# Reception robot with a 27 inch screen

**Who needs it and why**
- City halls, libraries and hospitals want a robot that greets visitors, shows notices, answers questions and leads people to a door.
- They buy by public tender, in lots, with their own caretakers as first-line service.

**What it is**
- A self-driving robot on wheels with a 27 inch portrait display and a touch screen at face height.

**Targets**
- Volume: 2,000 a year.
- Size: at most 550 mm wide, 600 mm long and 1,500 mm high. Middle of the touch screen 1,000 to 1,350 mm above the floor.
- Mass: at most 50 kg, for a two-person lift.
- Speed: at least 1 m/s.
- Ramps of 1 in 12: drives up and down, and stands on them.
- Door thresholds up to 8 mm, forward and backing.
- Running time: 8 hours of driving per charge; full again within 8 hours on the dock.
- Visitors put bags on the base: 100 N, also near a corner.
- Doesn't fall when pushed with 50 N at the touch screen, from any side.
- Stops before an open stair.

**Surroundings and rules**
- Indoors, 5 to 35 °C, water from shoes, wiped daily.
- EN ISO 13482; emergency stop to EN ISO 13850, within reach of standing staff; battery to UN 38.3.

**Must fit**
- Our charging dock: two contacts 80 mm apart, 179 mm above the floor, 29.4 V and 6 A, with an infrared beacon midway.

**Service**
- Battery and base electronics changed on site in 30 minutes with hand tools.

**Cost**
- Factory cost at most €2,600, with tooling spread over the first 6,000 robots.

**Our means**
- Moulding, machining, sheet-metal, welding and electronics shops, and an assembly hall. Regular suppliers for castings, forgings, extrusions, thermoforming, rubber, springs, printing and coating.

---

## What a public hall does to it

I plan on 47 kg, or 461 N, and 561 N with the bag.

- **Push:** 50 N at the touch screen, 1.19 m up, is 59 N m.
- **Ramp:** 561 × 0.083 = 47 N, plus about 10 N of rolling drag. On a wheel radius of 82.5 mm that is 4.7 N m, or 2.4 N m per driven wheel.
- **Threshold:** a 63 mm caster at an 8 mm edge needs a push of 0.89 times its load. This sizes the running gear.

## Keeping grip on an uneven floor

| Choice | Taken | Alternative | Why it loses |
|---|---|---|---|
| Running gear | drive wheel and front caster on a rocker each side, rear casters on the chassis | sprung drive wheels, chassis on four casters | the springs fix the wheel load, so a 100 N bag adds no grip |
| Drive | 6.5 inch hub motors | geared motors beside the wheels | motor, gearbox, wheel and bearings to buy and align, against one unit; the cost aim decides |
| Screen support | two uprights | one central open channel of the same section | 50 N at the display's edge twists it about 1 degree; a closed tube is stiffer, but its cables must be threaded |
| Chassis | two steel plates on posts | die casting | a tool for a 466 × 514 mm part, and the holes still need machining; the tooling money goes into the covers |

The rocker's pivot lies 56 mm ahead of the drive axle. A trailing front caster touches the floor 104 mm ahead of the pivot, so the lever alone puts 104/160 = 65% of the rocker's load on the drive wheel. With the spring described below, I estimate 98 N on each drive wheel and 70 N on each front caster, still to be weighed.

At 8 mm the caster needs 62 N, while a grip of 0.6 gives only 59 N. The rocker closes that gap: the drive force acts at the floor and the edge resists at the caster's axle, 31.5 mm up, which shifts 59 × 31.5/160 = 12 N from caster to tyre. The caster then needs 52 N and the tyre gives 66 N. That is 5.4 N m at the motor, for a moment a little over its rated 5; its peak is 12.

The pivot lies 126 mm up, so that in a stop the tyres slide before the rear casters lift. The price is that backing unloads the tyre. By this sum it takes 8 mm thresholds forward, but not backing.

The chassis could nod about the two pivots. On each side a level spring and damper pushes a horn 48 mm above the pivot: 56 N × 48 mm = 2.7 N m. Rubber buffers end the swing at −4.5 and +6 degrees.

A block and a cap clamp each 15 mm motor shaft on its flat. With 200 N at the tyre, 47 mm out, the bored and flatted shaft sees about 40 MPa. Two dowels over the block and two under the pivot bracket set the wheel's toe.

## A tall screen that people lean on

The display hangs between uprights 400 mm apart inside, which lean back 7.5 degrees toward standing eyes. Each core is an aluminium channel, 60 × 19 mm with an 8 mm web. The push puts 23 N m into each foot: 23,000/7,100 = 3 MPa in the channel. Sideways the foot's 4 mm tongue is weaker; its stress, with the top beam's help, has still to be worked out. A steel channel of the same section would add 4.7 kg, more than the 3 kg I have left.

The channel opens outward, so cables are laid in before the side cover closes it. Two rails carry the display module and a top beam carries the head. The head's bracket is bent from 5 mm S355.

## Eight hours, then our dock

Driving takes 81 W, so 8 hours need 648 Wh. A 7-series pack suits the dock's 29.4 V. Seven parallel 5 Ah cells give 882 Wh; nine tenths of that last 9.8 hours. Six would last 8.4, a margin of 5% that ageing uses up. The pack hangs under the lower plate, which keeps the weight low on ramps. The fan sits close behind it, so its 300 mm reach forward between the front casters, and the tray's two front screws stand either side of the lidar. The dock's 6 A refills 35 Ah in 6 hours plus the tail of the charge.

## Seeing the stair and stopping

The lidar looks out through a slot in the skirt, and a depth camera looks up from a scoop above it. Two range sensors watch the floor 480 mm ahead of the front casters. From 1.2 m/s I estimate 60 mm of delay and 350 mm of braking. Four drop sensors cover the corners in turns and slow reversing.

The stop button sits behind the head, about 1,240 mm up. One contact drops the motor relay; the other shuts off the controller's outputs, so that the bridges short the motors.

## Materials and processes at 2,000 a year

Allowing €60,000 for the skirt's mould, 6,000 robots pay €10 each, so I mould the covers. The frame needs only drilling jigs and an extrusion die for the uprights.

| Pieces | Material | Process and what it asks |
|---|---|---|
| Skirt, deck, bottom tray, slot liners, display cover | ABS, 2.5 to 3 mm | moulded; draft, slides for slot and camera window |
| Side covers, trims, rear panel, shoulder, head shells | PC-ABS, 2.5 to 3 mm | moulded; screw holes with float |
| Plates, rockers, pivot brackets, feet, damper anchors | S235, 4 and 5 mm | laser, bent where needed; precise holes made after bending; zinc |
| Battery cradle and lid, display tray, guards, small mounts | DC01, 1 to 2 mm | laser, bent where needed; zinc |
| Uprights, posts, rails, beam | 6063-T6 | sawn from profile or bar, drilled, tapped |
| Axle blocks, caster spacers | 6061-T6 | sawn and drilled; the blocks' seats milled |
| Axle caps | S235, 8 mm | sawn from flat bar, drilled; zinc |
| Head bracket | S355, 5 mm | laser, bent; zinc |
| Heat spreader | 5052-H32, 2 mm | laser, bent |
| Pivot pins; dock contacts | C45; brass | turned |
| Small windows, header panel | acrylic | laser |
| Pads and gaskets | foam | die-cut |
| Four kinds of circuit board | FR4 | surface mount |

Bought: hub motors, casters, dampers, battery, screens, computer, sensors, stop button, connectors and fasteners. Springs are coiled to our drawing.

## Wiring that parts where the robot parts

Power climbs the right upright, data and the stop button's loops the left. Each side has one connector at its foot and one at the neck. Each motor lead has a free length that follows its rocker. A steel arch over each tyre keeps leads and spray apart.

## Building and mending it

1. Fit rear casters, brackets, rockers, front casters and wheels to the lower plate.
2. Add the posts, then the upper plate with its boards, sensors and feet.
3. Lower skirt and deck over the chassis.
4. Lower the portal onto the feet, plug it in and close its sides.
5. Fit display and head, each built on the bench.
6. From below, fit the lidar, plug the boards through the lower plate's hatch and shut it with the battery. Then close the rear panel and tray.

The battery comes out from below, after seven tray screws and four cradle screws; each board then has four screws of its own. Skirt and deck come off only after the portal. I accept that for covers with few visible joints, but not for the depth camera and the two range sensors under the deck: their brackets must be made to come out from below.

## Check against the brief

- **Volume:** processes chosen for 2,000 a year; capacity not checked; the shops' hours have to be added up.
- **Display:** met, 27 inch portrait.
- **Size:** met as drawn, 486 × 534 × 1,326 mm against 550 × 600 × 1,500. The wider stance makes it 526 mm wide, which leaves 12 mm a side for the skirt's edge; lengthwise, edge and casters share 66 mm. Whether an edge so thin serves is to be checked.
- **Touch screen:** met, middle at 1,185 mm, between 1,000 and 1,350. Its panel reaches 1,296 mm, so buttons for seated visitors belong low on it.
- **Mass:** to be weighed; the estimate of 47 kg leaves only 3 kg for brakes, skirt edge and the wider base, which is tight; their masses have to be reckoned first.
- **Speed:** met, 139 rpm gives 1.2 m/s against 1.
- **Ramp:** driving met on a dry ramp, 2.4 N m against 5 rated and a grip of 57/196 = 0.29 against 0.6; for a wet one the tyres' grip has to be measured. Standing is missed without power: there is no friction brake, so it creeps in an emergency stop and rolls when switched off. Each drive wheel needs a spring-applied brake above 590 × 0.083 × 0.0825 / 2 = 2.0 N m, reckoned at the 50 kg limit with the bag, and a hand release; room for it beside the hub is still to be found.
- **Thresholds:** forward to be tested, at a grip of 0.6; backing missed, about 3 mm. Rear casters of 63 × 8/3 = 168 mm don't fit under a plate 84 mm up, so only new running gear would cure it; will the buyer let it turn round instead?
- **Running time:** to be tested; 9.8 hours by calculation with a new pack. That leaves 1 − 8/9.8 = 18% for ageing, less what the brakes will draw while held open; whether the rest is enough is to be checked.
- **Charging:** to be tested; 6 to 7 hours with the robot asleep. Fully awake it draws 61 W, about 2.4 A of the dock's 6, and would miss the 8 hours. So the controller puts it to sleep on the dock until it is full.
- **Bag:** deck to be tested at its rear corner.
- **Push:** not safe enough yet, so missed. With the casters turned inward, 461 N × 0.15 m / 1.19 m = 58 N tips it, a thin margin. From behind it nods about 5 degrees onto its buffers above roughly 28 N, which brings its weight forward and leaves less still. From the front, about 461 × 0.16 / 1.19 = 62 N tips it over rear casters turned forward. Wheels and casters must stand 20 mm further out, on a base 526 mm wide, for 461 × 0.17 / 1.19 = 66 N; how much further forward and back has to be worked out.
- **Stairs:** to be tested; 410 mm needed on a level floor at a grip of 0.6, 480 seen. On wet floors and down ramps it needs longer. It can't tell a wet floor, so near stairs, marked on its map, the controller always holds it to 0.4 m/s. At a grip of 0.2 that takes 20 mm of delay and 120 mm of braking, to be proved on a wet floor. Down a ramp so slippery it wouldn't stop at all, so a ramp that ends at a stair is closed to it on the map. Moving the front casters forward takes as much from the 480. Reversing relies on the drop sensors and stays at 0.07 m/s.
- **Standards:** missed for now. There is no bumper, so EN ISO 13482 rests on the sensors. A pressure-sensitive edge round the skirt must stop the drives too; its profile and wiring have to be worked out. Its few millimetres of give are enough only at a creep, so the lidar slows the robot to 0.07 m/s before it can touch anyone: 3.5 mm of delay and 1.2 mm of braking. At a grip of 0.2 the braking takes 3.7 mm, so the edge must give over 7 mm. The lidar is blind behind and along most of the sides, so the robot never backs faster than that, nor turns faster than 0.2 rad/s, which keeps its rear corners, about 0.33 m from the middle, to the same 0.07 m/s. The stop button is within standing reach, but the yellow field that EN ISO 13850 wants behind it isn't in the model yet, and its circuit has to be checked to that standard. The pack is bought with a UN 38.3 certificate.
- **Surroundings:** water, heat and cleaning agents to be tested.
- **Dock:** position met, contacts 80 mm apart at 179 mm, receiver midway; reach to be tested, as the contacts lie 17 mm ahead of the skirt's rear edge. The pressure-sensitive edge sets them deeper still, so they must stand out by as much, and the dock mustn't trip it.
- **Service:** 30 minutes to be tested for battery and boards, and missed for the depth camera and the two range sensors until their brackets are changed; the robot must be laid down. Each lot comes with two foam blocks, one for the skirt and one for the upright, on which two people lay it on its side, so that it can't drop on anyone. The battery then comes out sideways, and one of them holds the 6.1 kg of pack, cradle and lid while the other takes out the cradle screws.
- **Cost:** not costed; parts, work and tooling have to be priced against the €2,600. Hub motors, moulded covers and the sheet frame serve it; brakes, skirt edge and the seventh row of cells count against it.

The model that follows lacks the brakes, the wider and longer stance, the skirt edge, dock contacts that stand out, the stop button's yellow field and the new brackets for camera and range sensors. I hold its release for these and for the buyer's answer on backing.

design.py (build123d, millimetres) builds the pieces and their assembly, and ends with product, the parts list, where each made piece names the folder of its shop programs. Its other words: bodies: what moves as one, the first standing still; joins: how the copies of a body hold; joints: a tree, each at 0 in the pose drawn; stops: copies that meet at the end of a range; loops: pins that close a linkage; rolls: how it runs on the floor; springs: their two ends; cables: drawn only; order: each copy with the way it comes from, and how far; show: about six seconds of the product at work; along: threaded on before the wire is fixed; carries: the load of its use; yearly: how many are made in a year; spec: the ratings, loads, sizes and flows of such a product; drives: what moves each axis. Part 1 of 4:

FILE: design.py
"""Reception robot: a wheeled base, a leaning portal with a 27 inch display, and a touch-screen head."""

import math
from bisect import bisect
from functools import cache

from build123d import *


# ---------------------------------------------------------------- sizes of the skin
WALL, THIN = 3, 2.5  # walls of the large and the small mouldings
SEAM = 0.4  # gap between two covers
DECK_GAP = 0.7  # round the deck, whose width and seat each scatter by 1
DRAFT = 1
SHUT_OFF = 4  # lean of an opening's edge where the cavity shuts on the core
INSIDE_R, ROOT_R = 1.3, 0.7  # inside corners between walls, and the roots of ribs, ledges and cups

# Base: the plan is given at the deck, and widens toward the floor
DECK_Z, HALF_W, HALF_L = 242, 226, 250
END_R, CORNER_R, BASE_DRAFT = 640, 78, 3.2
HEM_Z, RIM_Z, RIM_OUT, STEP = 38, 19, 13.3, 5.5
LOW_CREASE = [(-300, 87), (-176, 87, 22), (-119, 194, 25), (-56, 194, 22), (4, 128, 35), (300, 128)]  # y, z, radius
HIGH_CREASE = [(-300, 112), (-188, 112, 20), (-131, 221, 28), (-53, 221, 28), (12, 148, 32), (300, 148)]
BAND_Z, BAND_KNEE, BAND_HEEL = 150, (-50, 226), 14  # where the white band meets the skirt
BAND_SPLIT = 186  # x of the seams between side covers and rear panel
SLOT_Z, SLOT_TOP, SLOT_END, SLOT_END_TOP = 143, 164, -178, -167
LIDAR_Y, LIDAR_VIEW = -226, 210
SCOOP_Z, SCOOP_BACK, SCOOP_TILT, SCOOP_BLEND = 214, -230, 16, 3
WINDOW_Z, WINDOW, WINDOW_T = 227, (70, 20), 1.5
FRONT_CUPS = [(x, -223) for x in (-120, 120)]
REAR_CUPS = [(x, 229) for x in (-120, 120)]
DECK_RIBS_X, DECK_RIBS_Y = (-150, -75, 0, 75, 150), (-175, -90, 0, 90, 175)
DECK_BOSSES = [(x, y) for x in DECK_RIBS_X[1::2] for y in DECK_RIBS_Y[::4]]
DECK_PROPS = [(x, y) for x in DECK_RIBS_X[::4] for y in DECK_RIBS_Y] + [(0, DECK_RIBS_Y[1])] + [(x, DECK_RIBS_Y[-1]) for x in (-186, 0, 186)]
LEDGE_Z, LEDGE_T = DECK_Z - WALL - 0.2, 2  # side covers and rear panel reach under the deck's rim
TRAY_CUPS = [(x, y) for x in (-200, 200) for y in (-112, 112)] + [(-68, -225), (68, -225), (0, 238)]
TRAY_HOLE = 5.2  # for M4: the far cups' distance scatters by 1
LIDAR_SEAM_X, LIDAR_RING = 40, (46, 2)
LINER_BOSSES = [(-170, -171), (-70, -198), (70, -198), (170, -171)]
PANEL_FLAT, PANEL_CUP_X, PANEL_CUP_Z, TAIL_SCREW_X = 245, 100, 178, 166  # rear panel and the side covers' tails
CONTACT_X, CONTACT_Z, SWITCH_X, SWITCH_Z = 40, 179, 45, 210
CONTACT_COLLAR, CONTACT_FLATS, COLLAR_L = 10, 8, THIN + 0.05

# Portal: x across, y (depth) from the uprights' front, z along the uprights from the deck
LEAN = 7.5
PORTAL = Location((0, -50, DECK_Z), (-LEAN, 0, 0))
INNER_X, DEPTH, COVER_FRONT, SEAM_S = 200, 94, 1.5, 775
CORE_Y = 50  # middle of the upright cores
SHOULDER = [(HALF_W, SEAM_S), (HALF_W, 828, 30), (126, 888, 25)]
HEADER = [(INNER_X, 804, 9), (124, 817, 40), (72, 790, 50)]
COLLAR_RIM, COLLAR_LIP = [(118, 92), (97, 30, 60), (83, -3, 34)], (2, 3)  # in the head's coordinates
GLASS_Y, GLASS_T, GLASS_W, GLASS_S, GLASS_TOP = 9, 3, 398, 127, 745
LIT, LIT_S = (336, 598), 136
FLARE, FLARE_H, FOOT_SEAM_S = 18, 13, 39
APRON, APRON_CREST, APRON_H = (176, (-61, 88), 14), (184.4, (-54.4, 61), 9.6), 1.3  # the flare runs out on the deck: inner edge, ends and corner radius
TRIM_SCREWS = [(CORE_Y + y, s) for y in (-22, 22) for s in (28, 56)]
SENSOR_S, SENSOR_SLOT = 54, (26, 6)
FRONT_SCREW = (217, 31)
COVER_BOSSES, COVER_FLOAT = [160, 350, 540, 745], 1.2  # the mouldings may grow or shrink so far along the core
RAIL_S, RAIL_H, RAIL_D = (230, 640), 12, 20
CABLE_HOLE_S, GROMMET_HOLE, SADDLE_S = 690, 24, (200, 400, 570)
BEAM_S, BEAM_H, BEAM_T = 792, 30, 15
SHOULDER_BOSS_X, SHOULDER_REAR_X = 150, 110
BACK_Y, BACK_CUP_X = 81, 160  # display cover

# Head: x across, y (depth) from its glass, z along it from its lower edge
HEAD_LEAN = 14
HEAD = Location((0, -13, 1054.5), (-HEAD_LEAN, 0, 0))
HEAD_W, HEAD_H, HEAD_D, HEAD_R = 187, 280, 57, 38
FACE_T, FACE_RIM, CROWN_RISE = 2, 2, 10  # the top rises toward the back, in degrees
HEAD_LCD, HEAD_LCD_Z = (143, 229), 135
FACE_TAPE, FACE_TAPE_R, FACE_TAPE_T = (HEAD_W - 7, HEAD_H - 6), HEAD_R - 3, 0.5  # under the glass
FACE_TAPE_WINDOW, FACE_TAPE_HOLE = (HEAD_LCD[0] + 3, HEAD_LCD[1] + 3), 8  # round the panel and the face camera
FACE_BACK = FACE_T + FACE_TAPE_T + THIN  # inside of the wall that carries the glass
GRILLE, GRILLE_Y, GRILLE_Z = (38, 64), 29, 180
FACE_CAMERA = (51, 260)
HEAD_BOSSES = [(x, z) for x in (-80, 80) for z in (45, 235)]
HEAD_CUPS = [(x, z) for x in (-60, 60) for z in (60, 256)]
MIC_RING, MIC_Y, CEILING_PANE, LAMP_X = 30, 26, 15, 38
CHIN_VENT_X, CHIN_VENT = 38, (31, 24)
HUMP = [(48, 140, 12), (84, 165, 12), (84, 248, 10)]
HUMP_H, NECK_W, NECK_Z = 36, 96, 85.4
STOP_Z, SPREADER_Y, SPREADER_T = 212, 42, 2

# ---------------------------------------------------------------- sizes of the chassis
LOWER_Z, LOWER_T, UPPER_Z, UPPER_T = 84, 5, 196, 4  # each plate as thick as the threads in it
LOWER_TOP, UPPER_TOP = LOWER_Z + LOWER_T, UPPER_Z + UPPER_T
UPPER_REAR, FLANGE_X, HATCH_Y = 200, (80, 176), 186
WHEEL_D, WHEEL_W, TRACK = 165, 45, 370
AXLE_Z = WHEEL_D / 2
CASTER_X, NOSE_Y, REAR_CASTER_Y = 140, -180, 188
FRONT_CASTERS, REAR_CASTERS = ([(x, y) for x in (-CASTER_X, CASTER_X)] for y in (NOSE_Y, REAR_CASTER_Y))
CASTERS = FRONT_CASTERS + REAR_CASTERS
CASTER_D, CASTER_TRAIL, CASTER_HOLES, CASTER_PLATE, CASTER_WELL = 63, 20, 46, 60, 104
POSTS = [(x, y) for x in (-180, 180) for y in (-125, 125)]
FOOT_BOLTS = [(x, y) for x in (-180, 180) for y in (-50, 50)]
STEEL_T = 4  # arms, pivot brackets, damper anchors and feet
# Each arm is a rocker with the drive wheel behind its pivot and a front caster ahead of it; the chassis stands on the two pivots and the rear casters.
# Weight and payload so press the drive wheels down, and the drive's torque lightens the caster at a step: a grip of 0.6 takes it forward over 10 mm from rest.
# The pivot lies so high that in a stop the tyres slide before the rear casters lift.
PIVOT_Y, PIVOT_Z, PIVOT_D, BUSH_D = -56, 126, 10, 12
SWING = (-4.5, 6)  # the drive wheel goes from 9 below the casters' line to 12 above it
ARM_X, ARM_Z, ARM_TOP, ARM_GAP = (98, 148), 109, 139, 1.5
ARM_TAIL, SPACER_T, SPACER_ROOM, WELL_SHIFT = 50, ARM_Z - LOWER_Z, 7, 13  # a front caster moves back by the last as it drops
NOSE_END, NOSE_TOP, NOSE_RAMP = -183, 127, (-135, -165)  # over the spacer the arm's legs are lower, and swing under the slot's floor
SPACER_PITCH = (15, 18)  # of the four screws between the arm's legs; one shares the caster's inner rear hole
SPACER_HOLES = [(x - CASTER_HOLES / 2, CASTER_HOLES / 2 - y) for x in (0, SPACER_PITCH[0]) for y in (0, SPACER_PITCH[1])]
ARM_MID = sum(ARM_X) / 2
BRACKET_X = (ARM_X[0] - ARM_GAP - STEEL_T, ARM_X[1] + ARM_GAP + STEEL_T)
BRACKET_ROWS = (PIVOT_Y - 19, PIVOT_Y + 13)
BRACKET_BOLTS, BRACKET_DOWELS = [(ARM_MID + x, y) for x in (-11.5, 11.5) for y in BRACKET_ROWS], [(ARM_MID, y) for y in BRACKET_ROWS]
DOWEL_D, DOWEL_L = 4, 10
DOWEL_TIGHT, DOWEL_SLIP = DOWEL_D - 0.02, DOWEL_D + 0.03
DOWEL_FLOAT = 1  # a slot is so much longer than wide, along the line between two dowels
BUFFERS, BUFFER_H = [(ARM_MID, 38.2), (ARM_MID, -124.5)], 12  # the arm meets one at each end of its swing, when the damper has used a third of its stroke
DAMPER_X, DAMPER_Z, DAMPER_L, DAMPER_STROKE, EYE_BOLT = 114.5, 174, 125, 16, 25
DAMPER_Y = PIVOT_Y + DAMPER_L  # its fixed eye; it lies level, and pushes on a horn over the pivot
ANCHOR_BOLTS = [(ARM_MID, DAMPER_Y + y) for y in (-18, 18)]
# The springs press the front casters down with 2.7 N m each, which steadies the chassis against nodding
SEATS, SPRING_D, SPRING_WIRE, SPRING_COILS, SPRING_FREE = (18, 99), 22, 2.2, 11, 101
GUARD_W, GUARD_T, GUARD_Y, GUARD_RISE, GUARD_FOOT = 60, 1, 94.5, 97, 14.5
GUARD_BOLT_Y = GUARD_Y + 8
SHAFT_D, SHAFT_FLAT = 15, 6
BLOCK, CAP_T = (30, 45, 30), 8
AXLE_BOLTS, AXLE_DOWELS = [(x, y) for x in (-8, 8) for y in (-15.5, 15.5)], [(0, y) for y in (-15.5, 15.5)]
BATTERY, BATTERY_PLAY, PAD_T, CRADLE_T, CRADLE_LIP = (150, 300, 46), 3.5, 3, 1.5, 30
BATTERY_Y = -22  # the pack's middle: the fan sits close behind the cradle, so the pack reaches forward
CRADLE_HOLES, CRADLE_END = [(x, y) for x in (-50, 50) for y in (-172, 172)], 180  # from the pack's middle
CRADLE_BOLTS = [(x, BATTERY_Y + y) for x, y in CRADLE_HOLES]
BATTERY_LEAD, BATTERY_PLUG_Z = (-112, 106), 22
HATCH, LID_W, LID_Z = (82, 138), 172, LOWER_Z - CRADLE_T  # the opening in the lower plate, and the battery's lid that shuts it
BOARD_STAND, BOARD_T, BOARD_EDGE = 16, 1.6, 4.5
BOARD_Z = UPPER_TOP - BOARD_STAND  # the boards hang face down under the upper plate
POWER_BOARD, POWER_AT, FUSE_AT = (130, 116), (0, 122), (40, 51)
DRIVE_BOARD, DRIVE_AT = (76, 88), (42, 0)
CONTROL_BOARD, CONTROL_AT = (128, 64), (0, -88)
MIC_BOARD, MIC_WINDOW, MIC_SCREW_X, MIC_SOCKET = (90, 38), 11, 27, (19, -14)
POWER_SOCKETS = dict(battery=(56, -16), left=(30, -50), right=(8, -50), control=(-31, -53), stop=(-8, -52), fan=(-51, -52), display=(-45.5, 19), head=(-28, 19),
                     switch=(21, 51), jack=(5, 51), dock=(-10, 51), beacon=(-36, 53))
DRIVE_SOCKETS = dict(power=(-22, 35), motor=(0, 36), sense=(0, -28), control=(0, -38))
CONTROL_SOCKETS = dict(left=(20, 26), right=(-20, 26), power=(46, 3), lidar=(0, -26), link=(-44, 0), sensor=(-28, -26), right_floor=(-15, -26), left_floor=(15, -26),
                       right_edge=(-57, -13), left_edge=(57, -13), right_rear=(-57, 12), left_rear=(57, 12))
LIDAR_Z, LIDAR_BOLTS, LIDAR_FEET = 99, [(x, y) for x in (-15, 15) for y in (-13, 13)], [(-42, LIDAR_Y), (42, LIDAR_Y)]
CAMERA_T, CAMERA_BOLT_X, CAMERA_FEET = 14, 22.5, [(-22, -196), (22, -196)]
# A floor sensor looks down at each corner, outboard of its caster and beyond it. Two edge sensors look out through the lidar slot, from above its roof,
# at the floor 480 ahead of the front casters and outside the tyres' tracks; a stop from 1.2 m/s takes 410 with a grip of 0.6 and 50 ms of delay.
FLOOR_SENSORS, SENSOR_D, SENSOR_NOSE = [(x, y) for y in (-202, 202) for x in (201, -201)], 12, 40
EDGE_AT, EDGE_DROP, EDGE_DIP, EDGE_TOE, EDGE_BOLTS = (110, -172), 17, 20, 18, [(-8, -17), (8, -17)]
EDGE_SLIT, EDGE_SLIT_AHEAD = (38, 12), 39
FLOOR_CLIPS = [(130, -227), (130, 142)]
FAN_AT, FAN_HOLES, FAN_T = (0, 195), 50, 15
CLIP_DROP, MOTOR_CLIP = 9.5, (90, 26)
CONNECTOR, FOOT_CONNECTOR, NECK_CONNECTOR_X = (34, 20, 12), (183, 92), 100
SADDLE_T, LUG_T, LUG_L, SPRING_WASHER_T, CONTACT_NUT_T = 3, 0.8, 19, 1.5, 5.2
EAR_T, EAR_BOLTS = 2.5, [(-6, -15), (-6, 15)]
CONNECTOR_BOLTS = [(FOOT_CONNECTOR[0] + x, FOOT_CONNECTOR[1] + y) for x, y in EAR_BOLTS]
CORE_S, TONGUE_GAP, FLARE_Z, TONGUE_FLARE = (12, 809), 0.2, 345, (20, 7)  # the tongue's tip: so long, and bent out by so many degrees
CORE_BOLTS = [(CORE_Y + y, s) for y in (-13, 13) for s in (42, 90)]
BEAM_ENDS, NECK_BOLTS = (BEAM_S - 8, BEAM_S + 8), [(x, BEAM_S + s) for x in (-18, 18) for s in (-8, 8)]
TRAY_T, TRAY_BOLTS = 1, [(x, s) for x in (-130, 0, 130) for s in RAIL_S]
LCD, LCD_S = (352, 612, 21), LIT_S + LIT[1] / 2
GASKET, GASKET_S = (GLASS_W - 1, GLASS_TOP - GLASS_S - 1), (GLASS_S + GLASS_TOP) / 2
LCD_BOLTS = [(x, LCD_S + s) for x in (-150, 150) for s in (-160, 160)]
LCD_PADS = [(x, LCD_S + s) for x in (-90, 90) for s in (-265, 265)]
MEDIA, MEDIA_S = (150, 100), 490
COMPUTER, COMPUTER_Z = (126, 130), 142
HEAD_BOLTS = [(x, z) for x in (-18, 18) for z in (156, 180)]
HEAD_LOOP = 50  # leads to what is bonded in the head's housing lie in loops, and are plugged with the spreader held behind its rim
PLUG_X, PLUG_Z, PLUG_WINDOW, PLUG_L = 48, (175, 188), (30, 28), 26


# ---------------------------------------------------------------- drawing aids
UP = (Align.CENTER, Align.CENTER, Align.MIN)
DOWN = (Align.CENTER, Align.CENTER, Align.MAX)


def tan(degrees):
    return math.tan(math.radians(degrees))


def both(half):
    """An outline from its right half."""
    return half + [(-x, *rest) for x, *rest in reversed(half)]


def path(points, close=False):
    """Edges through points (x, y) or (x, y, radius of that corner)."""
    spots, count, edges, ends = [Vector(*p[:2]) for p in points], len(points), [], []
    for k, (spot, point) in enumerate(zip(spots, points)):
        if len(point) < 3:
            ends.append((spot, None, spot))
            continue
        back, on = (spots[k - 1] - spot).normalized(), (spots[(k + 1) % count] - spot).normalized()
        half = math.acos(back.dot(on)) / 2
        a, b = (spot + way * (point[2] / math.tan(half)) for way in (back, on))
        ends.append((a, Edge.make_three_point_arc(a, spot + (back + on).normalized() * (point[2] / math.sin(half) - point[2]), b), b))
    for k, (_, arc, end) in enumerate(ends):
        edges += [arc] if arc else []
        if (close or k < count - 1) and (ends[(k + 1) % count][0] - end).length > 1e-6:
            edges.append(Edge.make_line(end, ends[(k + 1) % count][0]))
    return Wire(edges)


def outline(points, grow=0):
    """The face inside a closed path, grown or shrunk all round."""
    wire = path(points, close=True)
    face = Face(wire.offset_2d(grow, Kind.INTERSECTION) if grow else wire)
    return face if face.normal_at().Z > 0 else -face


def level(z):
    return Plane.XY.offset(z)


def front(y):
    """The plane at depth y, drawn as (x, z); it faces forward."""
    return Plane.XZ.offset(-y)


def side(x):
    """The plane at x, drawn as (y, z); it faces right."""
    return Plane.YZ.offset(x)


def drafted(plane, face, height, draft=DRAFT):
    """A prism on a plane that narrows toward its far end; a negative height grows it behind the plane."""
    prism = Solid.extrude_taper(face, (0, 0, abs(height)), draft)
    return plane * (prism if height > 0 else prism.mirror(Plane.XY))


def peg(plane, at, d, height, draft=0.6):
    """A round boss, core pin or cup, d across on the plane and narrower at its far end."""
    cone = Solid.make_cone(d / 2, d / 2 - abs(height) * tan(draft), abs(height))
    return plane * Pos(*at) * (cone if height > 0 else cone.rotate(Axis.X, 180))


def screw_core(plane, at, depth):
    """The stepped core pin of a long boss: clear at first, then 17 mm for a 4.2 thread-forming screw."""
    step = depth - math.copysign(17, depth)
    return peg(plane, at, 5, step, 0.55) + peg(plane.offset(step), at, 3.5, depth - step, 0.55)


def bore(plane, at, d, start, end):
    """A plain round from start to end along the plane's normal."""
    return plane * Pos(*at, min(start, end)) * Solid.make_cylinder(d / 2, abs(end - start))


def block(x, y, z):
    """A box between the given pairs."""
    return Pos(min(x), min(y), min(z)) * Solid.make_box(*(max(v) - min(v) for v in (x, y, z)))


def oblong(x, y, r=0):
    """A rectangle between the given pairs, with round corners."""
    return outline([(a, b, r) if r else (a, b) for a, b in ((x[0], y[0]), (x[1], y[0]), (x[1], y[1]), (x[0], y[1]))])


def shell(skin, room):
    """A moulding: its outer body less the room that the core fills."""
    with BuildPart() as moulding:
        add(skin)
        add(room, mode=Mode.SUBTRACT)
    return moulding.part


def corner_edges(part, hollow=True):
    """The sharp edges of a solid: its inside corners, or else its outside ones."""
    sides, found = {}, ShapeList()
    for face in part.faces():
        for edge in face.edges():
            sides.setdefault(edge, []).append((face.normal_at(edge @ 0.5), edge % 0.5))
    for edge, ((normal, way), *others) in sides.items():
        if others and normal.get_angle(others[0][0]) > 45 and (normal.cross(others[0][0]).dot(way) < 0) == hollow:
            found.append(edge)
    return found


def lying_in(plane):
    """A filter for the edges in a plane."""
    return lambda edge: all(abs(plane.to_local_coords(edge @ t).Z) < 0.01 for t in (0, 0.3, 0.6))


def mirrored(part):
    with BuildPart() as other_hand:
        add(part)
        mirror(about=Plane.YZ, mode=Mode.REPLACE)
    return other_hand.part


def leaned(y, z):
    """A point of the side view in the portal's coordinates."""
    spot = (PORTAL.inverse() * Pos(0, y, z)).position
    return spot.Y, spot.Z


def strip(plane, points, thickness, span, radius=None):
    """Bent sheet: its middle line runs through points on the plane, and it spans along the plane's normal."""
    spots, radius, sides = [Vector(*p) for p in points], radius or thickness, []
    ways = [(b - a).normalized() for a, b in zip(spots, spots[1:])]
    for hand in (1, -1):
        line = []
        for spot, a, b in zip(spots, ways[:1] + ways, ways + ways[-1:]):
            corner = spot + Vector(-a.Y - b.Y, a.X + b.X) * (hand * thickness / 2 / (1 + a.dot(b)))
            turn = a.cross(b).Z * hand
            line.append((corner.X, corner.Y) + (() if abs(turn) < 1e-6 else (radius + thickness * (turn < 0),)))
        sides += line[::hand]
    return Solid.extrude(plane.offset(span[0]) * outline(sides), plane.z_dir * (span[1] - span[0]))


def corners(size, centre=(0, 0)):
    """The four screw holes of a board."""
    return [(centre[0] + a * (size[0] / 2 - BOARD_EDGE), centre[1] + b * (size[1] / 2 - BOARD_EDGE)) for a in (-1, 1) for b in (-1, 1)]


def square(pitch, centre=(0, 0)):
    return [(centre[0] + a * pitch / 2, centre[1] + b * pitch / 2) for a in (-1, 1) for b in (-1, 1)]


def either(spots):
    """Spots on the right, and their twins on the left."""
    return [(hand * x, *rest) for hand in (1, -1) for x, *rest in spots]


def holes(plane, start, end, *sets):
    """Plain holes along the plane's normal; each set is a diameter and its spots."""
    return [bore(plane, at, d, start, end) for d, spots in sets for at in spots]


def turned(profile):
    """A solid of revolution about z from its half section (radius, z)."""
    return Solid.revolve(Plane.XZ * outline(profile), 360, Axis.Z)


# ---------------------------------------------------------------- base shells
CORNER = Vector(HALF_W - CORNER_R, math.sqrt((END_R - CORNER_R) ** 2 - (HALF_W - CORNER_R) ** 2) - END_R + HALF_L)
END_ANGLE = math.degrees(math.asin(CORNER.X / (END_R - CORNER_R)))


def spread(z):
    """How far the base's wall stands outside the deck's outline at height z."""
    return (DECK_Z - z) * tan(BASE_DRAFT)


def on_corner(angle, out, end):
    """A point of the right front (end -1) or rear (end 1) corner; angle 90 is where the flat side begins."""
    turn = math.radians(angle)
    return Vector(CORNER.X + (CORNER_R + out) * math.sin(turn), end * (CORNER.Y + (CORNER_R + out) * math.cos(turn)))


def plan(out):
    """The base's outline: flat sides, arched ends and round corners, out beyond the deck's."""
    edges = []
    for turn in (0, 180):
        a, b = on_corner(END_ANGLE, out, -1), on_corner(90, out, -1)
        half = [Edge.make_three_point_arc((-a.X, a.Y), (0, -HALF_L - out), a), Edge.make_three_point_arc(a, on_corner(50, out, -1), b),
                Edge.make_line(b, (b.X, -b.Y)), Edge.make_three_point_arc((b.X, -b.Y), on_corner(50, out, 1), (a.X, -a.Y))]
        edges += [e.rotate(Axis.Z, turn) for e in half]
    return Face(Wire(edges))


def base_body(out, low, high):
    """The base's drafted body between two heights."""
    return Solid.make_loft([(level(z) * plan(out + spread(z))).outer_wire() for z in (low, high)], ruled=True)


def crease_ring(crease, out):
    """A line round the skirt that follows a crease over the wheels."""
    line = path(crease)
    spots = [line.position_at(k / 600) for k in range(601)]

    def height(y):
        k = bisect([p.X for p in spots], y)
        a, b = spots[k - 1], spots[k]
        return a.Y + (b.Y - a.Y) * (y - a.X) / (b.X - a.X)

    def corner(angle, end):
        z = height(on_corner(angle, 8, end).Y)
        return on_corner(angle, out + spread(z), end) + Vector(0, 0, z)

    def flank(y):
        return Vector(HALF_W + out + spread(height(y)), y, height(y))

    def left(p):
        return Vector(-p.X, p.Y, p.Z)

    hump = [corner(a, -1) for a in range(54, 91, 6)] + [flank(y) for y in range(-144, 49, 8)]
    edges = []
    for hand in (Vector, left):
        edges += [Edge.make_three_point_arc(*(hand(corner(a, -1)) for a in (END_ANGLE, 35, 54))),
                  Edge.make_spline([hand(p) for p in hump], parameters=list(range(len(hump)))),
                  Edge.make_line(hand(hump[-1]), hand(corner(90, 1))),
                  Edge.make_three_point_arc(*(hand(corner(a, 1)) for a in (90, 50, END_ANGLE)))]
    for end in (-1, 1):
        p = corner(END_ANGLE, end)
        edges.append(Edge.make_three_point_arc(left(p), (0, end * (HALF_L + out + spread(p.Z)), p.Z), p))
    return Wire(edges)


def skirt_body(out, low, high):
    """The stepped body of the skirt: the lower part stands proud, below a chamfer that rises over the wheels."""
    rings = [crease_ring([(-300, low), (300, low)], out + STEP), crease_ring(LOW_CREASE, out + STEP),
             crease_ring(HIGH_CREASE, out), crease_ring([(-300, high), (300, high)], out)]
    return Solid.make_loft(rings, ruled=True)


def scoop_plan(z, grow=0):
    """The camera scoop's outline at height z."""
    drop = DECK_Z - z
    back = SCOOP_BACK - drop * tan(SCOOP_TILT) + grow
    return outline(both([(84 - 0.75 * drop + 1.6 * grow, -260), (48 - 0.28 * drop + 0.5 * grow, back, 8 + grow)]))


def scoop(grow=0):
    with BuildPart() as hollow:
        add(Solid.make_loft([(level(z) * scoop_plan(z, grow)).outer_wire() for z in (SCOOP_Z - grow, DECK_Z + 2)], ruled=True))
        fillet(hollow.edges().group_by(Axis.Z)[0].sort_by(Axis.Y)[1:], SCOOP_BLEND + grow)
    return hollow.part


WINDOW_PLANE = Plane((0, SCOOP_BACK - (DECK_Z - WINDOW_Z) * tan(SCOOP_TILT), WINDOW_Z), (1, 0, 0), (0, -1, tan(SCOOP_TILT)))


def lidar_slot():
    """The slot, as the slide that forms it."""
    with BuildPart() as slot:
        with BuildSketch(side(0)):
            Polygon((-330, SLOT_Z - 1.4), (SLOT_END, SLOT_Z), (SLOT_END_TOP, SLOT_TOP), (-330, SLOT_TOP + 1.5), align=None)
        extrude(amount=260, both=True)
    return slot.part


def camera_window():
    """The pane's seat and the opening behind it, as the slide that forms them."""
    with BuildPart() as window:
        with BuildSketch(WINDOW_PLANE.offset(-WINDOW_T)):
            SlotOverall(WINDOW[0], WINDOW[1])
        extrude(amount=100, dir=(0, -1, 0))
        with BuildSketch(front(-240)):
            with Locations((0, WINDOW_Z)):
                SlotOverall(WINDOW[0] - 7, WINDOW[1] - 7)
        extrude(amount=-16)
    return window.part


@cache
def skirt_skin():
    with BuildPart() as skin:
        add(skirt_body(0, HEM_Z, DECK_Z))
        with BuildSketch(side(0)):  # the white band's place
            add(outline([(BAND_KNEE[0] - 0.5, 260), (*BAND_KNEE, 10), (BAND_HEEL, BAND_Z, 32), (300, BAND_Z), (300, 260)]))
        extrude(amount=260, both=True, mode=Mode.SUBTRACT)
        with BuildSketch(level(DECK_Z - WALL)):  # seat of the deck
            add(plan(-WALL))
            add(scoop_plan(DECK_Z, THIN), mode=Mode.SUBTRACT)
        extrude(amount=10, mode=Mode.SUBTRACT)
        fillet(corner_edges(skin.part).filter_by(lying_in(level(DECK_Z - WALL))), ROOT_R)
        with BuildSketch(level(BAND_Z - 10)):  # opening inside the ledges
            add(plan(-20) & oblong((-300, 300), (0, 300)))
            add(plan(-27))
            add(oblong((-217, 217), (-150, 100), 8))
        extrude(amount=110, mode=Mode.SUBTRACT)
        add([scoop(), lidar_slot(), camera_window()], mode=Mode.SUBTRACT)
        for cups, top, foot in ((FRONT_CUPS, DECK_Z, UPPER_TOP), (REAR_CUPS, BAND_Z + 1, LOWER_TOP)):
            add([peg(level(top), at, 12, foot + THIN - top, DRAFT) for at in cups], mode=Mode.SUBTRACT)
            add([bore(level(foot), at, 4.5, -1, 5) for at in cups], mode=Mode.SUBTRACT)
    return skin.part


@cache
def skirt_room():
    with BuildPart() as room:
        add(skirt_body(-WALL, HEM_Z - 5, DECK_Z - 2 * WALL))
        with BuildSketch(side(0)):  # rear ledge
            Polygon((142, BAND_Z - WALL), (300, BAND_Z - WALL), (300, 260), (135, 260), align=None)
        extrude(amount=260, both=True, mode=Mode.SUBTRACT)
        add(scoop(WALL), mode=Mode.SUBTRACT)
        for cups, top, foot in ((FRONT_CUPS, DECK_Z, UPPER_TOP), (REAR_CUPS, BAND_Z + 1, LOWER_TOP)):
            add([peg(level(top), at, 16, foot - top, DRAFT) for at in cups], mode=Mode.SUBTRACT)
        for z in (DECK_Z - 2 * WALL, SCOOP_Z - WALL, BAND_Z - WALL):  # under the deck's seat, the scoop and the rear ledge
            fillet(corner_edges(room.part, False).filter_by(lying_in(level(z))), INSIDE_R)
    return room.part


def make_skirt():
    return shell(skirt_skin(), skirt_room())


def make_camera_pane():
    with BuildPart() as pane:
        with BuildSketch():
            SlotOverall(WINDOW[0] - 1.4, WINDOW[1] - 1.8)
        extrude(amount=WINDOW_T)
    return pane.part


def apron():
    """The low blend in which the right upright's flare runs out on the deck."""
    foot, crest = (oblong((x, 260), ends, r) for x, ends, r in (APRON, APRON_CREST))
    x, (near, far), r = APRON_CREST
    with BuildPart() as blend:
        add(Solid.make_loft([(level(DECK_Z) * foot).outer_wire(), (level(DECK_Z + APRON_H) * crest).outer_wire()], ruled=True))
        extrude(level(DECK_Z) * oblong((x + 0.8, 270), (near + 0.8, far - 0.8), r - 0.8), amount=2 * APRON_H, mode=Mode.SUBTRACT)
        split(bisect_by=side(HALF_W - WALL - DECK_GAP), keep=Keep.BOTTOM)
    return blend.part


def make_deck():
    under = level(DECK_Z - WALL)
    with BuildPart() as deck:
        with BuildSketch(under):
            add(plan(-WALL - DECK_GAP))
            add(scoop_plan(DECK_Z, THIN + DECK_GAP), mode=Mode.SUBTRACT)
            add([oblong(x, (-34, 36), 4) for x in ((207, 240), (-240, -207))], mode=Mode.SUBTRACT)  # for feet and cables
        extrude(amount=WALL)
        chamfer(deck.edges().group_by(Axis.Z)[0], ROOT_R)  # leads it in, and clears the corner of its seat
        add([apron(), mirrored(apron())])
        for x in DECK_RIBS_X:
            add(drafted(under, oblong((x - 0.9, x + 0.9), (-200, 232 - abs(x) / 8)), -10, 0.6))
        for y in DECK_RIBS_Y:
            add(drafted(under, oblong((-190, 190), (y - 0.9, y + 0.9)), -9, 0.6))
        drop = DECK_Z - WALL - UPPER_TOP
        add([peg(under, at, 8.6, -drop) for at in DECK_BOSSES + DECK_PROPS])
        add([screw_core(level(UPPER_TOP), at, drop + 0.8) for at in DECK_BOSSES], mode=Mode.SUBTRACT)
        add([peg(level(UPPER_TOP), at, 5.4, drop + 0.8, 0.55) for at in DECK_PROPS], mode=Mode.SUBTRACT)
    return deck.part


TRAY_TOP, TRAY_R, TRAY_INNER_R = HEM_Z + 4, 6, 4


def tray_body(wall, radius):
    with BuildPart() as body:
        add(drafted(level(TRAY_TOP + wall), plan(RIM_OUT - wall), RIM_Z - TRAY_TOP, 1.5))
        fillet(body.edges().group_by(Axis.Z)[0], radius)
    return body.part


@cache
def bottom_tray_skin():
    with BuildPart() as skin:
        add(tray_body(0, TRAY_R))
        add([peg(level(RIM_Z + 1), at, 17, LOWER_Z - RIM_Z - 1, DRAFT) for at in TRAY_CUPS])
        add([peg(level(RIM_Z - 1), at, 13, LOWER_Z - THIN - RIM_Z + 1, DRAFT) for at in TRAY_CUPS], mode=Mode.SUBTRACT)
        with BuildSketch(level(RIM_Z - 1)):  # openings
            with Locations(*REAR_CASTERS):
                Circle(CASTER_WELL / 2)
            with Locations(*[(x, y + WELL_SHIFT / 2) for x, y in FRONT_CASTERS]):
                SlotCenterToCenter(WELL_SHIFT, CASTER_WELL + 5, rotation=90)
            with Locations(*FLOOR_SENSORS):
                Circle(7)
            with Locations((-TRACK / 2, 0), (TRACK / 2, 0)):
                RectangleRounded(WHEEL_W + 10, 156, 8)
            with Locations((0, -140), FAN_AT):  # air enters in front, and leaves under the fan
                with GridLocations(8, 0, 9, 1):
                    SlotOverall(48, 4, rotation=90)
        extrude(amount=6, mode=Mode.SUBTRACT)
        add([bore(level(LOWER_Z), at, TRAY_HOLE, -5, 1) for at in TRAY_CUPS], mode=Mode.SUBTRACT)
    return skin.part


@cache
def bottom_tray_room():
    floor = level(RIM_Z + 1)
    with BuildPart() as room:
        add(tray_body(THIN, TRAY_INNER_R))
        add([peg(floor, at, 17, LOWER_Z - RIM_Z - 1, DRAFT) for at in TRAY_CUPS], mode=Mode.SUBTRACT)
        for y, reach in ((-100, 184), (140, 84)):  # ribs
            add(drafted(floor, oblong((-reach, reach), (y - 0.9, y + 0.9)), 9, 0.6), mode=Mode.SUBTRACT)
        for x in (-82, 82):
            add(drafted(floor, oblong((x - 0.9, x + 0.9), (-190, 190)), 8, 0.6), mode=Mode.SUBTRACT)
        fillet(corner_edges(room.part, False).filter_by(lying_in(level(RIM_Z + THIN))), ROOT_R)
    return room.part


def make_bottom_tray():
    return shell(bottom_tray_skin(), bottom_tray_room())


def lidar_field(back, reach=300):
    """What the lidar sees, with a niche for its turret; back moves the edge rearward."""
    rise = tan(LIDAR_VIEW / 2 - 90)
    return outline(both([(reach, -300), (reach, LIDAR_Y + reach * rise), (36, LIDAR_Y + 36 * rise, 22), (14, LIDAR_Y + 24, 18)]), back)


def make_slot_floor():
    foot, inside = SLOT_Z - THIN, spread(SLOT_Z) - WALL - 0.5
    with BuildPart() as liner:
        with BuildSketch(level(foot)):
            add(plan(inside) & lidar_field(16))
            with Locations((0, LIDAR_Y)):
                Circle(19.5, mode=Mode.SUBTRACT)
        extrude(amount=THIN)
        add([drafted(level(SLOT_Z), oblong((x - 0.6, x + 0.6), (-270, LIDAR_Y + 8)), -0.6, 5) for x in (-LIDAR_SEAM_X, LIDAR_SEAM_X)], mode=Mode.SUBTRACT)
        add(Pos(0, LIDAR_Y, SLOT_Z) * turned([(19.5, 0), (LIDAR_RING[0] / 2, 0), (21, LIDAR_RING[1]), (19.7, LIDAR_RING[1])]))
        wall = (lidar_field(THIN, 224) - lidar_field(0)) & oblong((-224, 224), (-280, 0))
        add(drafted(level(SLOT_Z), wall.face(), SLOT_TOP - SLOT_Z, 0.6))
        add([peg(level(SLOT_Z), at, 9, SLOT_TOP - SLOT_Z) for at in LINER_BOSSES])
        fillet(corner_edges(liner.part).filter_by(lying_in(level(SLOT_Z))), ROOT_R)
        add([peg(level(SLOT_TOP), at, 3.6, SLOT_Z - SLOT_TOP, 0.55) for at in LINER_BOSSES], mode=Mode.SUBTRACT)
    return liner.part


EDGE_PLACES = [Location((hand * EDGE_AT[0], EDGE_AT[1], 0), (0, 0, hand * EDGE_TOE)) for hand in (1, -1)]


def make_slot_roof():
    top = SLOT_TOP + THIN
    with BuildPart() as roof:
        with BuildSketch(level(SLOT_TOP)):
            add(plan(spread(top) - WALL - 0.5) & lidar_field(16))
            with Locations(*[place * Pos(0, -EDGE_SLIT_AHEAD) for place in EDGE_PLACES]):  # the edge sensors' beams
                SlotOverall(*EDGE_SLIT, rotation=90, mode=Mode.SUBTRACT)
        extrude(amount=THIN)
        add([peg(level(top), at, 9.5, UPPER_Z - top) for at in LINER_BOSSES])
        add([drafted(level(top), oblong((x - 0.8, x + 0.8), (y - 42, y)), 12, 0.6) for x, y in LINER_BOSSES])
        add([peg(level(UPPER_Z), at, 5.2, SLOT_TOP - UPPER_Z, 0.5) for at in LINER_BOSSES], mode=Mode.SUBTRACT)
    return roof.part


PANEL_CUPS = [(x, PANEL_CUP_Z) for x in (-PANEL_CUP_X, PANEL_CUP_X)]


def contact_key(play=0):
    """The section of a dock contact's collar, whose two flats keep it from turning."""
    with BuildSketch() as key:
        Circle(CONTACT_COLLAR / 2 + play)
        Rectangle(CONTACT_FLATS + 2 * play, 2 * CONTACT_COLLAR, mode=Mode.INTERSECT)
    return key.sketch


def panel_recess(grow):
    """The flat recess for switch, socket and dock contacts."""
    with BuildPart() as recess:
        with BuildSketch(front(PANEL_FLAT - grow)):
            add(oblong((-70 - grow, 70 + grow), (CONTACT_Z - 17 - grow, SWITCH_Z + 15 + grow), 10 + grow))
        extrude(amount=-15, taper=-15)
        fillet(recess.edges().group_by(Axis.Y)[0], INSIDE_R + grow)
    return recess.part


@cache
def rear_panel_skin():
    with BuildPart() as skin:
        add(base_body(0, BAND_Z - 10, DECK_Z + 10))
        add(drafted(front(UPPER_REAR - 8), oblong((SEAM - BAND_SPLIT, BAND_SPLIT - SEAM), (BAND_Z + 0.2, DECK_Z + 0.3)), -70, 0.6), mode=Mode.INTERSECT)
        add(panel_recess(0), mode=Mode.SUBTRACT)
        add([peg(front(260), at, 12, 260 - UPPER_REAR - THIN) for at in PANEL_CUPS], mode=Mode.SUBTRACT)
        with BuildSketch(front(260)):
            with Locations(*PANEL_CUPS):
                Circle(2.25)
            with Locations((-CONTACT_X, CONTACT_Z), (CONTACT_X, CONTACT_Z)):
                add(contact_key(0.1))
            with Locations((SWITCH_X, SWITCH_Z)):
                Rectangle(19.3, 13)  # rocker switch
            with Locations((-SWITCH_X, SWITCH_Z)):
                Circle(4.15)  # 5.5 x 2.1 charge socket
            with Locations((0, CONTACT_Z)):
                Circle(SENSOR_D / 2 + 0.15)  # dock sensor
        extrude(amount=260 - UPPER_REAR + 1, mode=Mode.SUBTRACT)
    return skin.part


@cache
def rear_panel_room():
    with BuildPart() as room:
        add(base_body(-WALL, 100, 300))
        add(panel_recess(THIN), mode=Mode.SUBTRACT)
        add([peg(front(260), at, 16, 260 - UPPER_REAR) for at in PANEL_CUPS], mode=Mode.SUBTRACT)
        ledge = drafted(front(HALF_L), oblong((-130, 130), (LEDGE_Z - LEDGE_T, LEDGE_Z)), 30, 0.6)
        add(ledge - Solid.extrude(level(SWITCH_Z) * plan(-11), (0, 0, 40)), mode=Mode.SUBTRACT)
        fillet(corner_edges(room.part, False).filter_by_position(Axis.Z, BAND_Z, DECK_Z), ROOT_R)
    return room.part


def make_rear_panel():
    return shell(rear_panel_skin(), rear_panel_room())


# ---------------------------------------------------------------- portal covers
CORE_X, WEB_T, CORE_W, CORE_D = INNER_X + WALL, 8, 19, 60
WEB_X, COVER_X = CORE_X + WEB_T, HALF_W - WALL
INSERT_FLANGE = (7, 0.8)
TRIM_EDGE = COVER_X - 0.2
GATE_S, GATE_POCKET = 385, (18, 0.6)  # the trim's gate, and the room for its vestige in the side cover
TRIM_MOUTHS = [(2.7, 1), (96.8, 13), (2.7, SEAM_S), (DEPTH - 2.7, SEAM_S)]  # the rim's inner corners at the trim's foot and top


def trim_body(wall, edge, top):
    """The upright's inner trim, which flares onto the deck; with a wall, the room inside it."""
    slant, inner = 1 / math.cos(math.radians(LEAN)), WALL if wall else 0
    flare, foot = (7, 0) if wall else (FLARE, 1.2)

    def section(h, out):
        x, lean = INNER_X + inner - flare * out, (edge - INNER_X) * tan(DRAFT)
        near, far = (wall + 0.4 - (0 if wall else 3.5 * out)) * slant, (DEPTH - 0.4 - wall + flare * out) * slant
        corner = (2 if wall else 6) + 3 * out
        deck = Plane((0, 0, h), (1, 0, 0), (0, -tan(LEAN), 1))
        return deck * outline([(edge, near - lean), (edge, far + lean), (x, far, corner), (x, near, corner)])

    rows = [(foot + FLARE_H * (1 - math.cos(t)), 1 - math.sin(t)) for t in map(math.radians, (12, 30, 50, 70, 90))]
    with BuildPart() as body:
        add(Solid.make_loft([section(*row).outer_wire() for row in rows]))
        add(Solid.extrude(section(*rows[-1]), (0, 0, top)))
        add(Solid.extrude(section(*rows[0]), (0, 0, -40 if wall else 0.2 - rows[0][0])))
        split(bisect_by=level(top), keep=Keep.BOTTOM)
        if not wall:  # its foot is drafted too
            split(bisect_by=Plane((edge, 0, 0.25), z_dir=(tan(0.6), -tan(LEAN), 1)))
    return body.part


@cache
def trim_skin(sensor):
    face = side(INNER_X)
    with BuildPart() as skin:
        add(trim_body(0, TRIM_EDGE, SEAM_S - SEAM))
        with Locations(*[Plane((INNER_X, y, s), z_dir=(-1, 0, 0)) for y, s in TRIM_SCREWS]):
            CounterSinkHole(2.25, 4.5, WALL + 1, 90)
        with BuildSketch(level(FOOT_SEAM_S - 0.3)):  # the line above the foot
            add(oblong((INNER_X - 1, TRIM_EDGE + 1), (-1, DEPTH / 2 + 40)))
            lean = (TRIM_EDGE - INNER_X) * tan(DRAFT)
            add(outline([(TRIM_EDGE + 1, 0.8 - lean), (TRIM_EDGE + 1, DEPTH), (INNER_X + 0.4, DEPTH), (INNER_X + 0.4, 0.8, 5.6)]), mode=Mode.SUBTRACT)
        extrude(amount=0.6, mode=Mode.SUBTRACT)
        with BuildSketch(face):
            with Locations(*[(CORE_Y, s) for s in COVER_BOSSES]):
                SlotCenterToCenter(2 * COVER_FLOAT, 3.4, rotation=90)
            with Locations(*[(CORE_Y, s) for s in RAIL_S]):
                Rectangle(RAIL_D + 0.6, RAIL_H + 2 * COVER_FLOAT)
            with Locations((CORE_Y, CABLE_HOLE_S)):
                Circle(GROMMET_HOLE / 2 + 3)
            if sensor:
                with Locations((CORE_Y, SENSOR_S)):
                    SlotOverall(*SENSOR_SLOT)
                with Locations((CORE_Y, SENSOR_S + 7), (CORE_Y - 14, SENSOR_S - 8), (CORE_Y + 14, SENSOR_S - 8)):
                    Circle(1.25)
        extrude(amount=WALL + 1, mode=Mode.SUBTRACT)
    return skin.part


@cache
def trim_room():
    """At both open ends the walls thicken toward the web, so that their inner edges lean."""
    with BuildPart() as room:
        add(trim_body(THIN, TRIM_EDGE + 5, SEAM_S + 40))
        for y, s in TRIM_MOUTHS:
            outward = (-tan(SHUT_OFF), math.copysign(1, y - CORE_Y), math.copysign(0.1, s - SEAM_S / 2))
            split(bisect_by=Plane((TRIM_EDGE, y, s), z_dir=outward), keep=Keep.BOTTOM)
    return room.part


def trim(sensor):
    with BuildPart() as part:
        add(shell(trim_skin(sensor), trim_room()))
        with Locations(Plane((FRONT_SCREW[0], 0.1, FRONT_SCREW[1]), z_dir=(0, -1, 0))):
            CounterSinkHole(1.6, 3.1, 5, 90)
    return part.part


def make_right_trim():
    return trim(False)


def make_left_trim():
    return mirrored(trim(True))


def flank(out):
    """The body whose side the white cover follows: drafted up to the deck, upright above it."""
    with BuildPart() as body:
        add(base_body(out, 60, DECK_Z))
        extrude(level(DECK_Z) * plan(out), amount=900)
    return PORTAL.inverse() * body.part


def tail_lug():
    """Reaches in from the cover's tail to the upper plate's rear flange."""
    root, foot = 210.5, oblong((UPPER_REAR - 0.3, UPPER_REAR + 2.7), (PANEL_CUP_Z - 14, PANEL_CUP_Z + 14))
    return PORTAL.inverse() * drafted(side(root), foot, TAIL_SCREW_X - 9 - root, 0.55)


TAIL_Y = UPPER_REAR + 2.3  # the lug's rear face, under its screw


@cache
def side_cover_skin():
    hem, shrink = BAND_Z + 0.2, (HALF_W - BAND_SPLIT) * tan(0.6)
    shape = outline([(COVER_FRONT - shrink, SEAM_S), (COVER_FRONT - shrink, 0), (*leaned(BAND_KNEE[0] + 0.2, BAND_KNEE[1] + 0.1), 9.8),
                     (*leaned(BAND_HEEL + 0.1, hem), 31.8), leaned(270, hem), leaned(270, DECK_Z + shrink),
                     (DEPTH + shrink, DEPTH * tan(LEAN) + shrink + 0.06, 20), (DEPTH + shrink, SEAM_S)])
    with BuildPart() as skin:
        add(flank(0))
        add(drafted(side(BAND_SPLIT), shape, 50, 0.6), mode=Mode.INTERSECT)
        with BuildSketch(level(36)):  # the upright's rounded edges
            add(oblong((HALF_W - 2.2, HALF_W + 1), (-2, DEPTH + 3)))
            add(oblong((200, HALF_W + 0.05), (COVER_FRONT - 0.1, DEPTH + 0.1), 2.4), mode=Mode.SUBTRACT)
        extrude(amount=SEAM_S, mode=Mode.SUBTRACT)
        add(tail_lug())
    return skin.part


@cache
def side_cover_room():
    inside = side(COVER_X + 1)
    with BuildPart() as room:
        add(flank(-WALL))
        for y in (4.2, DEPTH - 4.2):  # lips inside the trim
            add(drafted(inside, oblong((y - 0.9, y + 0.9), (45, SEAM_S - 8)), -6, 0.6), mode=Mode.SUBTRACT)
        for y in (2.8, 7.8):  # two lugs for the front screw
            add(drafted(inside, oblong((y, y + 3.2), (FRONT_SCREW[1] - 3.4, FRONT_SCREW[1] + 3.4)), -12, 0.6), mode=Mode.SUBTRACT)
        add([tail_lug(), PORTAL.inverse() * drafted(inside, oblong((60, 160), (LEDGE_Z - LEDGE_T, LEDGE_Z)), -10, 0.6)], mode=Mode.SUBTRACT)
        add([peg(inside, (CORE_Y, s), 8.4, WEB_X + INSERT_FLANGE[1] - COVER_X - 1) for s in COVER_BOSSES], mode=Mode.SUBTRACT)
        add([bore(side(WEB_X), (CORE_Y, s), 4, -1, 11) for s in COVER_BOSSES])  # for heat-set inserts
        length, depth = GATE_POCKET
        add(drafted(side(COVER_X - 1), oblong((DEPTH - 3.1, DEPTH + 3), (GATE_S - length / 2, GATE_S + length / 2)), 1 + depth, 15))
    return room.part

def make_right_side_cover():
    with BuildPart() as cover:
        add(shell(side_cover_skin(), side_cover_room()))
        add(bore(front(0), FRONT_SCREW, 2.4, -2, -12), mode=Mode.SUBTRACT)
        add(PORTAL.inverse() * bore(front(UPPER_REAR), (TAIL_SCREW_X, PANEL_CUP_Z), 5.5, 1, -4), mode=Mode.SUBTRACT)
    return cover.part


def make_left_side_cover():
    return mirrored(make_right_side_cover())


LAND_Y, HEADER_GAP = GLASS_Y + GLASS_T, 0.5
BEAM_FRONT, BEAM_REAR = CORE_Y - BEAM_T / 2, CORE_Y + BEAM_T / 2
SHOULDER_BOSSES = [(x, BEAM_S) for x in (-SHOULDER_BOSS_X, SHOULDER_BOSS_X)]
SHOULDER_REAR_CUPS = [(x, BEAM_S) for x in (-SHOULDER_REAR_X, SHOULDER_REAR_X)]
HEAD_BACK = Plane(PORTAL.inverse() * HEAD * front(HEAD_D + 1).location)


def header_outline(foot, grow=0):
    return outline(both([(INNER_X, foot)] + HEADER), grow)


def shoulder_face(wall):
    """The shoulder's front: facets that fall toward the header panel, and a collar that stands out behind the head."""
    ridge = outline(both([(209, 700), (209, 826, 18), (124, 877, 14), (72, 881, 50)]))
    collar_foot = outline(both([(125, 896), (126, 814, 20), (73, 787, 50)]))
    collar_rim = outline(both(COLLAR_RIM))
    with BuildPart() as face:
        add(block((-240, 240), (0, LAND_Y + 8), (720, 900)))
        add(Solid.make_loft([(front(-0.5) * ridge).outer_wire(), (front(GLASS_Y - 1) * header_outline(700, -1)).outer_wire()], ruled=True), mode=Mode.SUBTRACT)
        add(Solid.make_loft([(front(GLASS_Y + 1) * collar_foot).outer_wire(), (HEAD_BACK * collar_rim).outer_wire()], ruled=True))
    return Pos(0, wall, 0.6 * wall) * face.part


def collar_lip():
    """A bead along the collar's rim, which stands round the head's lower end."""
    width, height = COLLAR_LIP

    def band(rise, narrow):
        inner, outer = (outline(both(COLLAR_RIM), -0.2 - inset) for inset in (width - narrow, narrow))
        face = ((outer - inner) & oblong((-130, 130), (-10, COLLAR_RIM[0][1] - 3))).face()
        return (Pos(0, -rise, 0) * (HEAD_BACK * face)).outer_wire()

    return Solid.make_loft([band(-0.5, 0), band(height, 0.3)], ruled=True)


@cache
def shoulder_front_skin():
    back = LAND_Y + THIN
    with BuildPart() as skin:
        add([shoulder_face(0), collar_lip()])
        rim = outline(both([(HALF_W, SEAM_S - 2.9)] + SHOULDER[1:]), -2.9)
        add(drafted(front(back), rim, 35, 0.6), mode=Mode.INTERSECT)
        with BuildSketch(front(LAND_Y)):
            add(header_outline(700))
        extrude(amount=30, taper=-DRAFT, mode=Mode.SUBTRACT)
        add(block((-GLASS_W / 2, GLASS_W / 2), (LAND_Y, back), (GLASS_TOP + 2, SEAM_S + 5)))  # land for the header panel
        fillet(corner_edges(skin.part).filter_by(lying_in(front(LAND_Y))), HEADER_GAP)
        add([peg(front(back), at, 8.6, back - BEAM_FRONT) for at in SHOULDER_BOSSES])  # screwed from behind, through the beam
        add([screw_core(front(BEAM_FRONT), at, BEAM_FRONT - back + 0.6) for at in SHOULDER_BOSSES], mode=Mode.SUBTRACT)
    return skin.part


@cache
def shoulder_front_room():
    back = LAND_Y + THIN
    with BuildPart() as room:
        add(shoulder_face(WALL))
        rim = outline(both([(HALF_W, SEAM_S - 2.9)] + SHOULDER[1:]), -2.9 - THIN)
        add(drafted(front(back + 1), rim, 35, 0.6), mode=Mode.INTERSECT)
        with BuildSketch(front(back + 2)):
            add(header_outline(700, THIN))
        extrude(amount=35, taper=-DRAFT, mode=Mode.SUBTRACT)
        add(drafted(front(back + 1), oblong((3 - NECK_W / 2, NECK_W / 2 - 3), (870, 895)), back - 2.5, SHUT_OFF))  # way into the neck
        for near, far in ((WALL - 0.1, LAND_Y), (-LAND_Y, 1)):  # behind the facets, then in the collar
            edges = corner_edges(room.part, False).filter_by_position(Axis.Y, near, far)
            fillet(edges.filter_by_position(Axis.Z, SEAM_S, SHOULDER[-1][1] - THIN), INSIDE_R)
    return room.part


def make_shoulder_front():
    return shell(shoulder_front_skin(), shoulder_front_room())


def make_header_panel():
    with BuildPart() as panel:
        with BuildSketch():
            add(header_outline(GLASS_TOP + 0.7, -HEADER_GAP))
        extrude(amount=GLASS_T)
    return panel.part


def shoulder_body(wall, start):
    with BuildPart() as body:
        add(drafted(front(start), outline(both(SHOULDER), -wall), start - DEPTH + wall, 0.6))
        fillet([e for e in body.edges().group_by(Axis.Y)[-1] if e.center().Z > SEAM_S + 5], 6 - wall)
    return body.part


@cache
def shoulder_cover_skin():
    with BuildPart() as skin:
        add(shoulder_body(0, COVER_FRONT))
        add([peg(front(DEPTH + 1), at, 12, DEPTH + 1 - BEAM_REAR - THIN) for at in SHOULDER_REAR_CUPS], mode=Mode.SUBTRACT)
        add([bore(front(BEAM_REAR), at, 4.5, 1, -5) for at in SHOULDER_REAR_CUPS], mode=Mode.SUBTRACT)
    return skin.part


@cache
def shoulder_cover_room():
    with BuildPart() as room:
        add(shoulder_body(THIN, 0))
        add(drafted(front(0), oblong((THIN + 0.1 - HALF_W, HALF_W - THIN - 0.1), (SEAM_S - 10, SEAM_S + 10)), -BACK_Y - 0.5, 0.6))  # open below
        add(drafted(front(0), oblong((3 - NECK_W / 2, NECK_W / 2 - 3), (870, 900)), -24, SHUT_OFF))  # way into the neck
        add([peg(front(DEPTH + 1), at, 16, DEPTH + 1 - BEAM_REAR) for at in SHOULDER_REAR_CUPS], mode=Mode.SUBTRACT)
        fillet(corner_edges(room.part, False).filter_by(lying_in(front(DEPTH - THIN))), INSIDE_R)
    return room.part


def make_shoulder_cover():
    return shell(shoulder_cover_skin(), shoulder_cover_room())


RAIL_FRONT, RAIL_REAR = CORE_Y - RAIL_D / 2, CORE_Y + RAIL_D / 2
BACK_CUPS = [(x, s) for x in (-BACK_CUP_X, BACK_CUP_X) for s in RAIL_S]
BACK_RIM = RAIL_REAR + 1


def display_cover_body(wall):
    with BuildPart() as body:
        add(drafted(front(BACK_RIM), oblong((wall - GLASS_W / 2, GLASS_W / 2 - wall), (GLASS_S - THIN + wall, SEAM_S - SEAM - wall), 4 - wall), BACK_RIM - BACK_Y + wall))
        fillet(body.edges().group_by(Axis.Y)[-1], INSIDE_R if wall else 3)
    return body.part


@cache
def display_cover_skin():
    with BuildPart() as skin:
        add(display_cover_body(0))
        add(drafted(front(BACK_RIM), oblong((4 - GLASS_W / 2, GLASS_W / 2 - 4), (GLASS_S - THIN, GLASS_S)), BACK_RIM - LAND_Y, 0.55))
        add([peg(front(BACK_Y - 1), at, 16, BACK_Y - 1 - RAIL_REAR) for at in BACK_CUPS])
        add([peg(front(BACK_Y + 1), at, 12, BACK_Y + 1 - RAIL_REAR - THIN) for at in BACK_CUPS], mode=Mode.SUBTRACT)
        add([bore(front(RAIL_REAR), at, 4.5, 1, -5) for at in BACK_CUPS], mode=Mode.SUBTRACT)
        with BuildSketch(front(BACK_Y)):  # vents
            with Locations((0, 175), (0, 725)):
                with GridLocations(11, 0, 19, 1):
                    SlotOverall(44, 3.5, rotation=90)
        extrude(amount=THIN + 1, mode=Mode.SUBTRACT)
    return skin.part


@cache
def display_cover_room():
    inside = front(BACK_Y - 1)
    with BuildPart() as back:  # the back wall with its cups and ribs
        add(block((-HALF_W, HALF_W), (BACK_Y - THIN, BACK_Y), (0, BEAM_S)))
        add([peg(inside, at, 16, BACK_Y - 1 - RAIL_REAR) for at in BACK_CUPS])
        for s in (300, 570):
            add(drafted(inside, oblong((-198, 198), (s - 0.8, s + 0.8)), 9, 0.6))
        for x in (-125, 125):
            add(drafted(inside, oblong((x - 0.8, x + 0.8), (GLASS_S - 1, SEAM_S - 2)), 8, 0.6))
        fillet(corner_edges(back.part).filter_by(lying_in(front(BACK_Y - THIN))), ROOT_R)
    with BuildPart() as room:
        add(display_cover_body(THIN))
        add(back.part, mode=Mode.SUBTRACT)
    return room.part


def make_display_cover():
    return shell(display_cover_skin(), display_cover_room())


def make_display_glass():
    with BuildPart() as glass:
        with BuildSketch(front(GLASS_Y)):
            add(oblong((-GLASS_W / 2, GLASS_W / 2), (GLASS_S, GLASS_TOP), 2))
        extrude(amount=-GLASS_T)
    return glass.part


# ---------------------------------------------------------------- head shells
HEAD_DRAFT = 0.6
MIC_SPOTS = [(MIC_RING / 2 * math.cos(math.radians(a)), MIC_RING / 2 * math.sin(math.radians(a))) for a in range(0, 360, 60)]
LAMP_SPOTS = either([(LAMP_X, 0)])
CROWN_WINDOWS = [(0, 0), *LAMP_SPOTS]  # the ceiling camera and its two infrared lamps each have their own, so that no glare reaches the lens
CROWN = Plane((0, MIC_Y, HEAD_H + MIC_Y * tan(CROWN_RISE)), (1, 0, 0), (0, -tan(CROWN_RISE), 1))
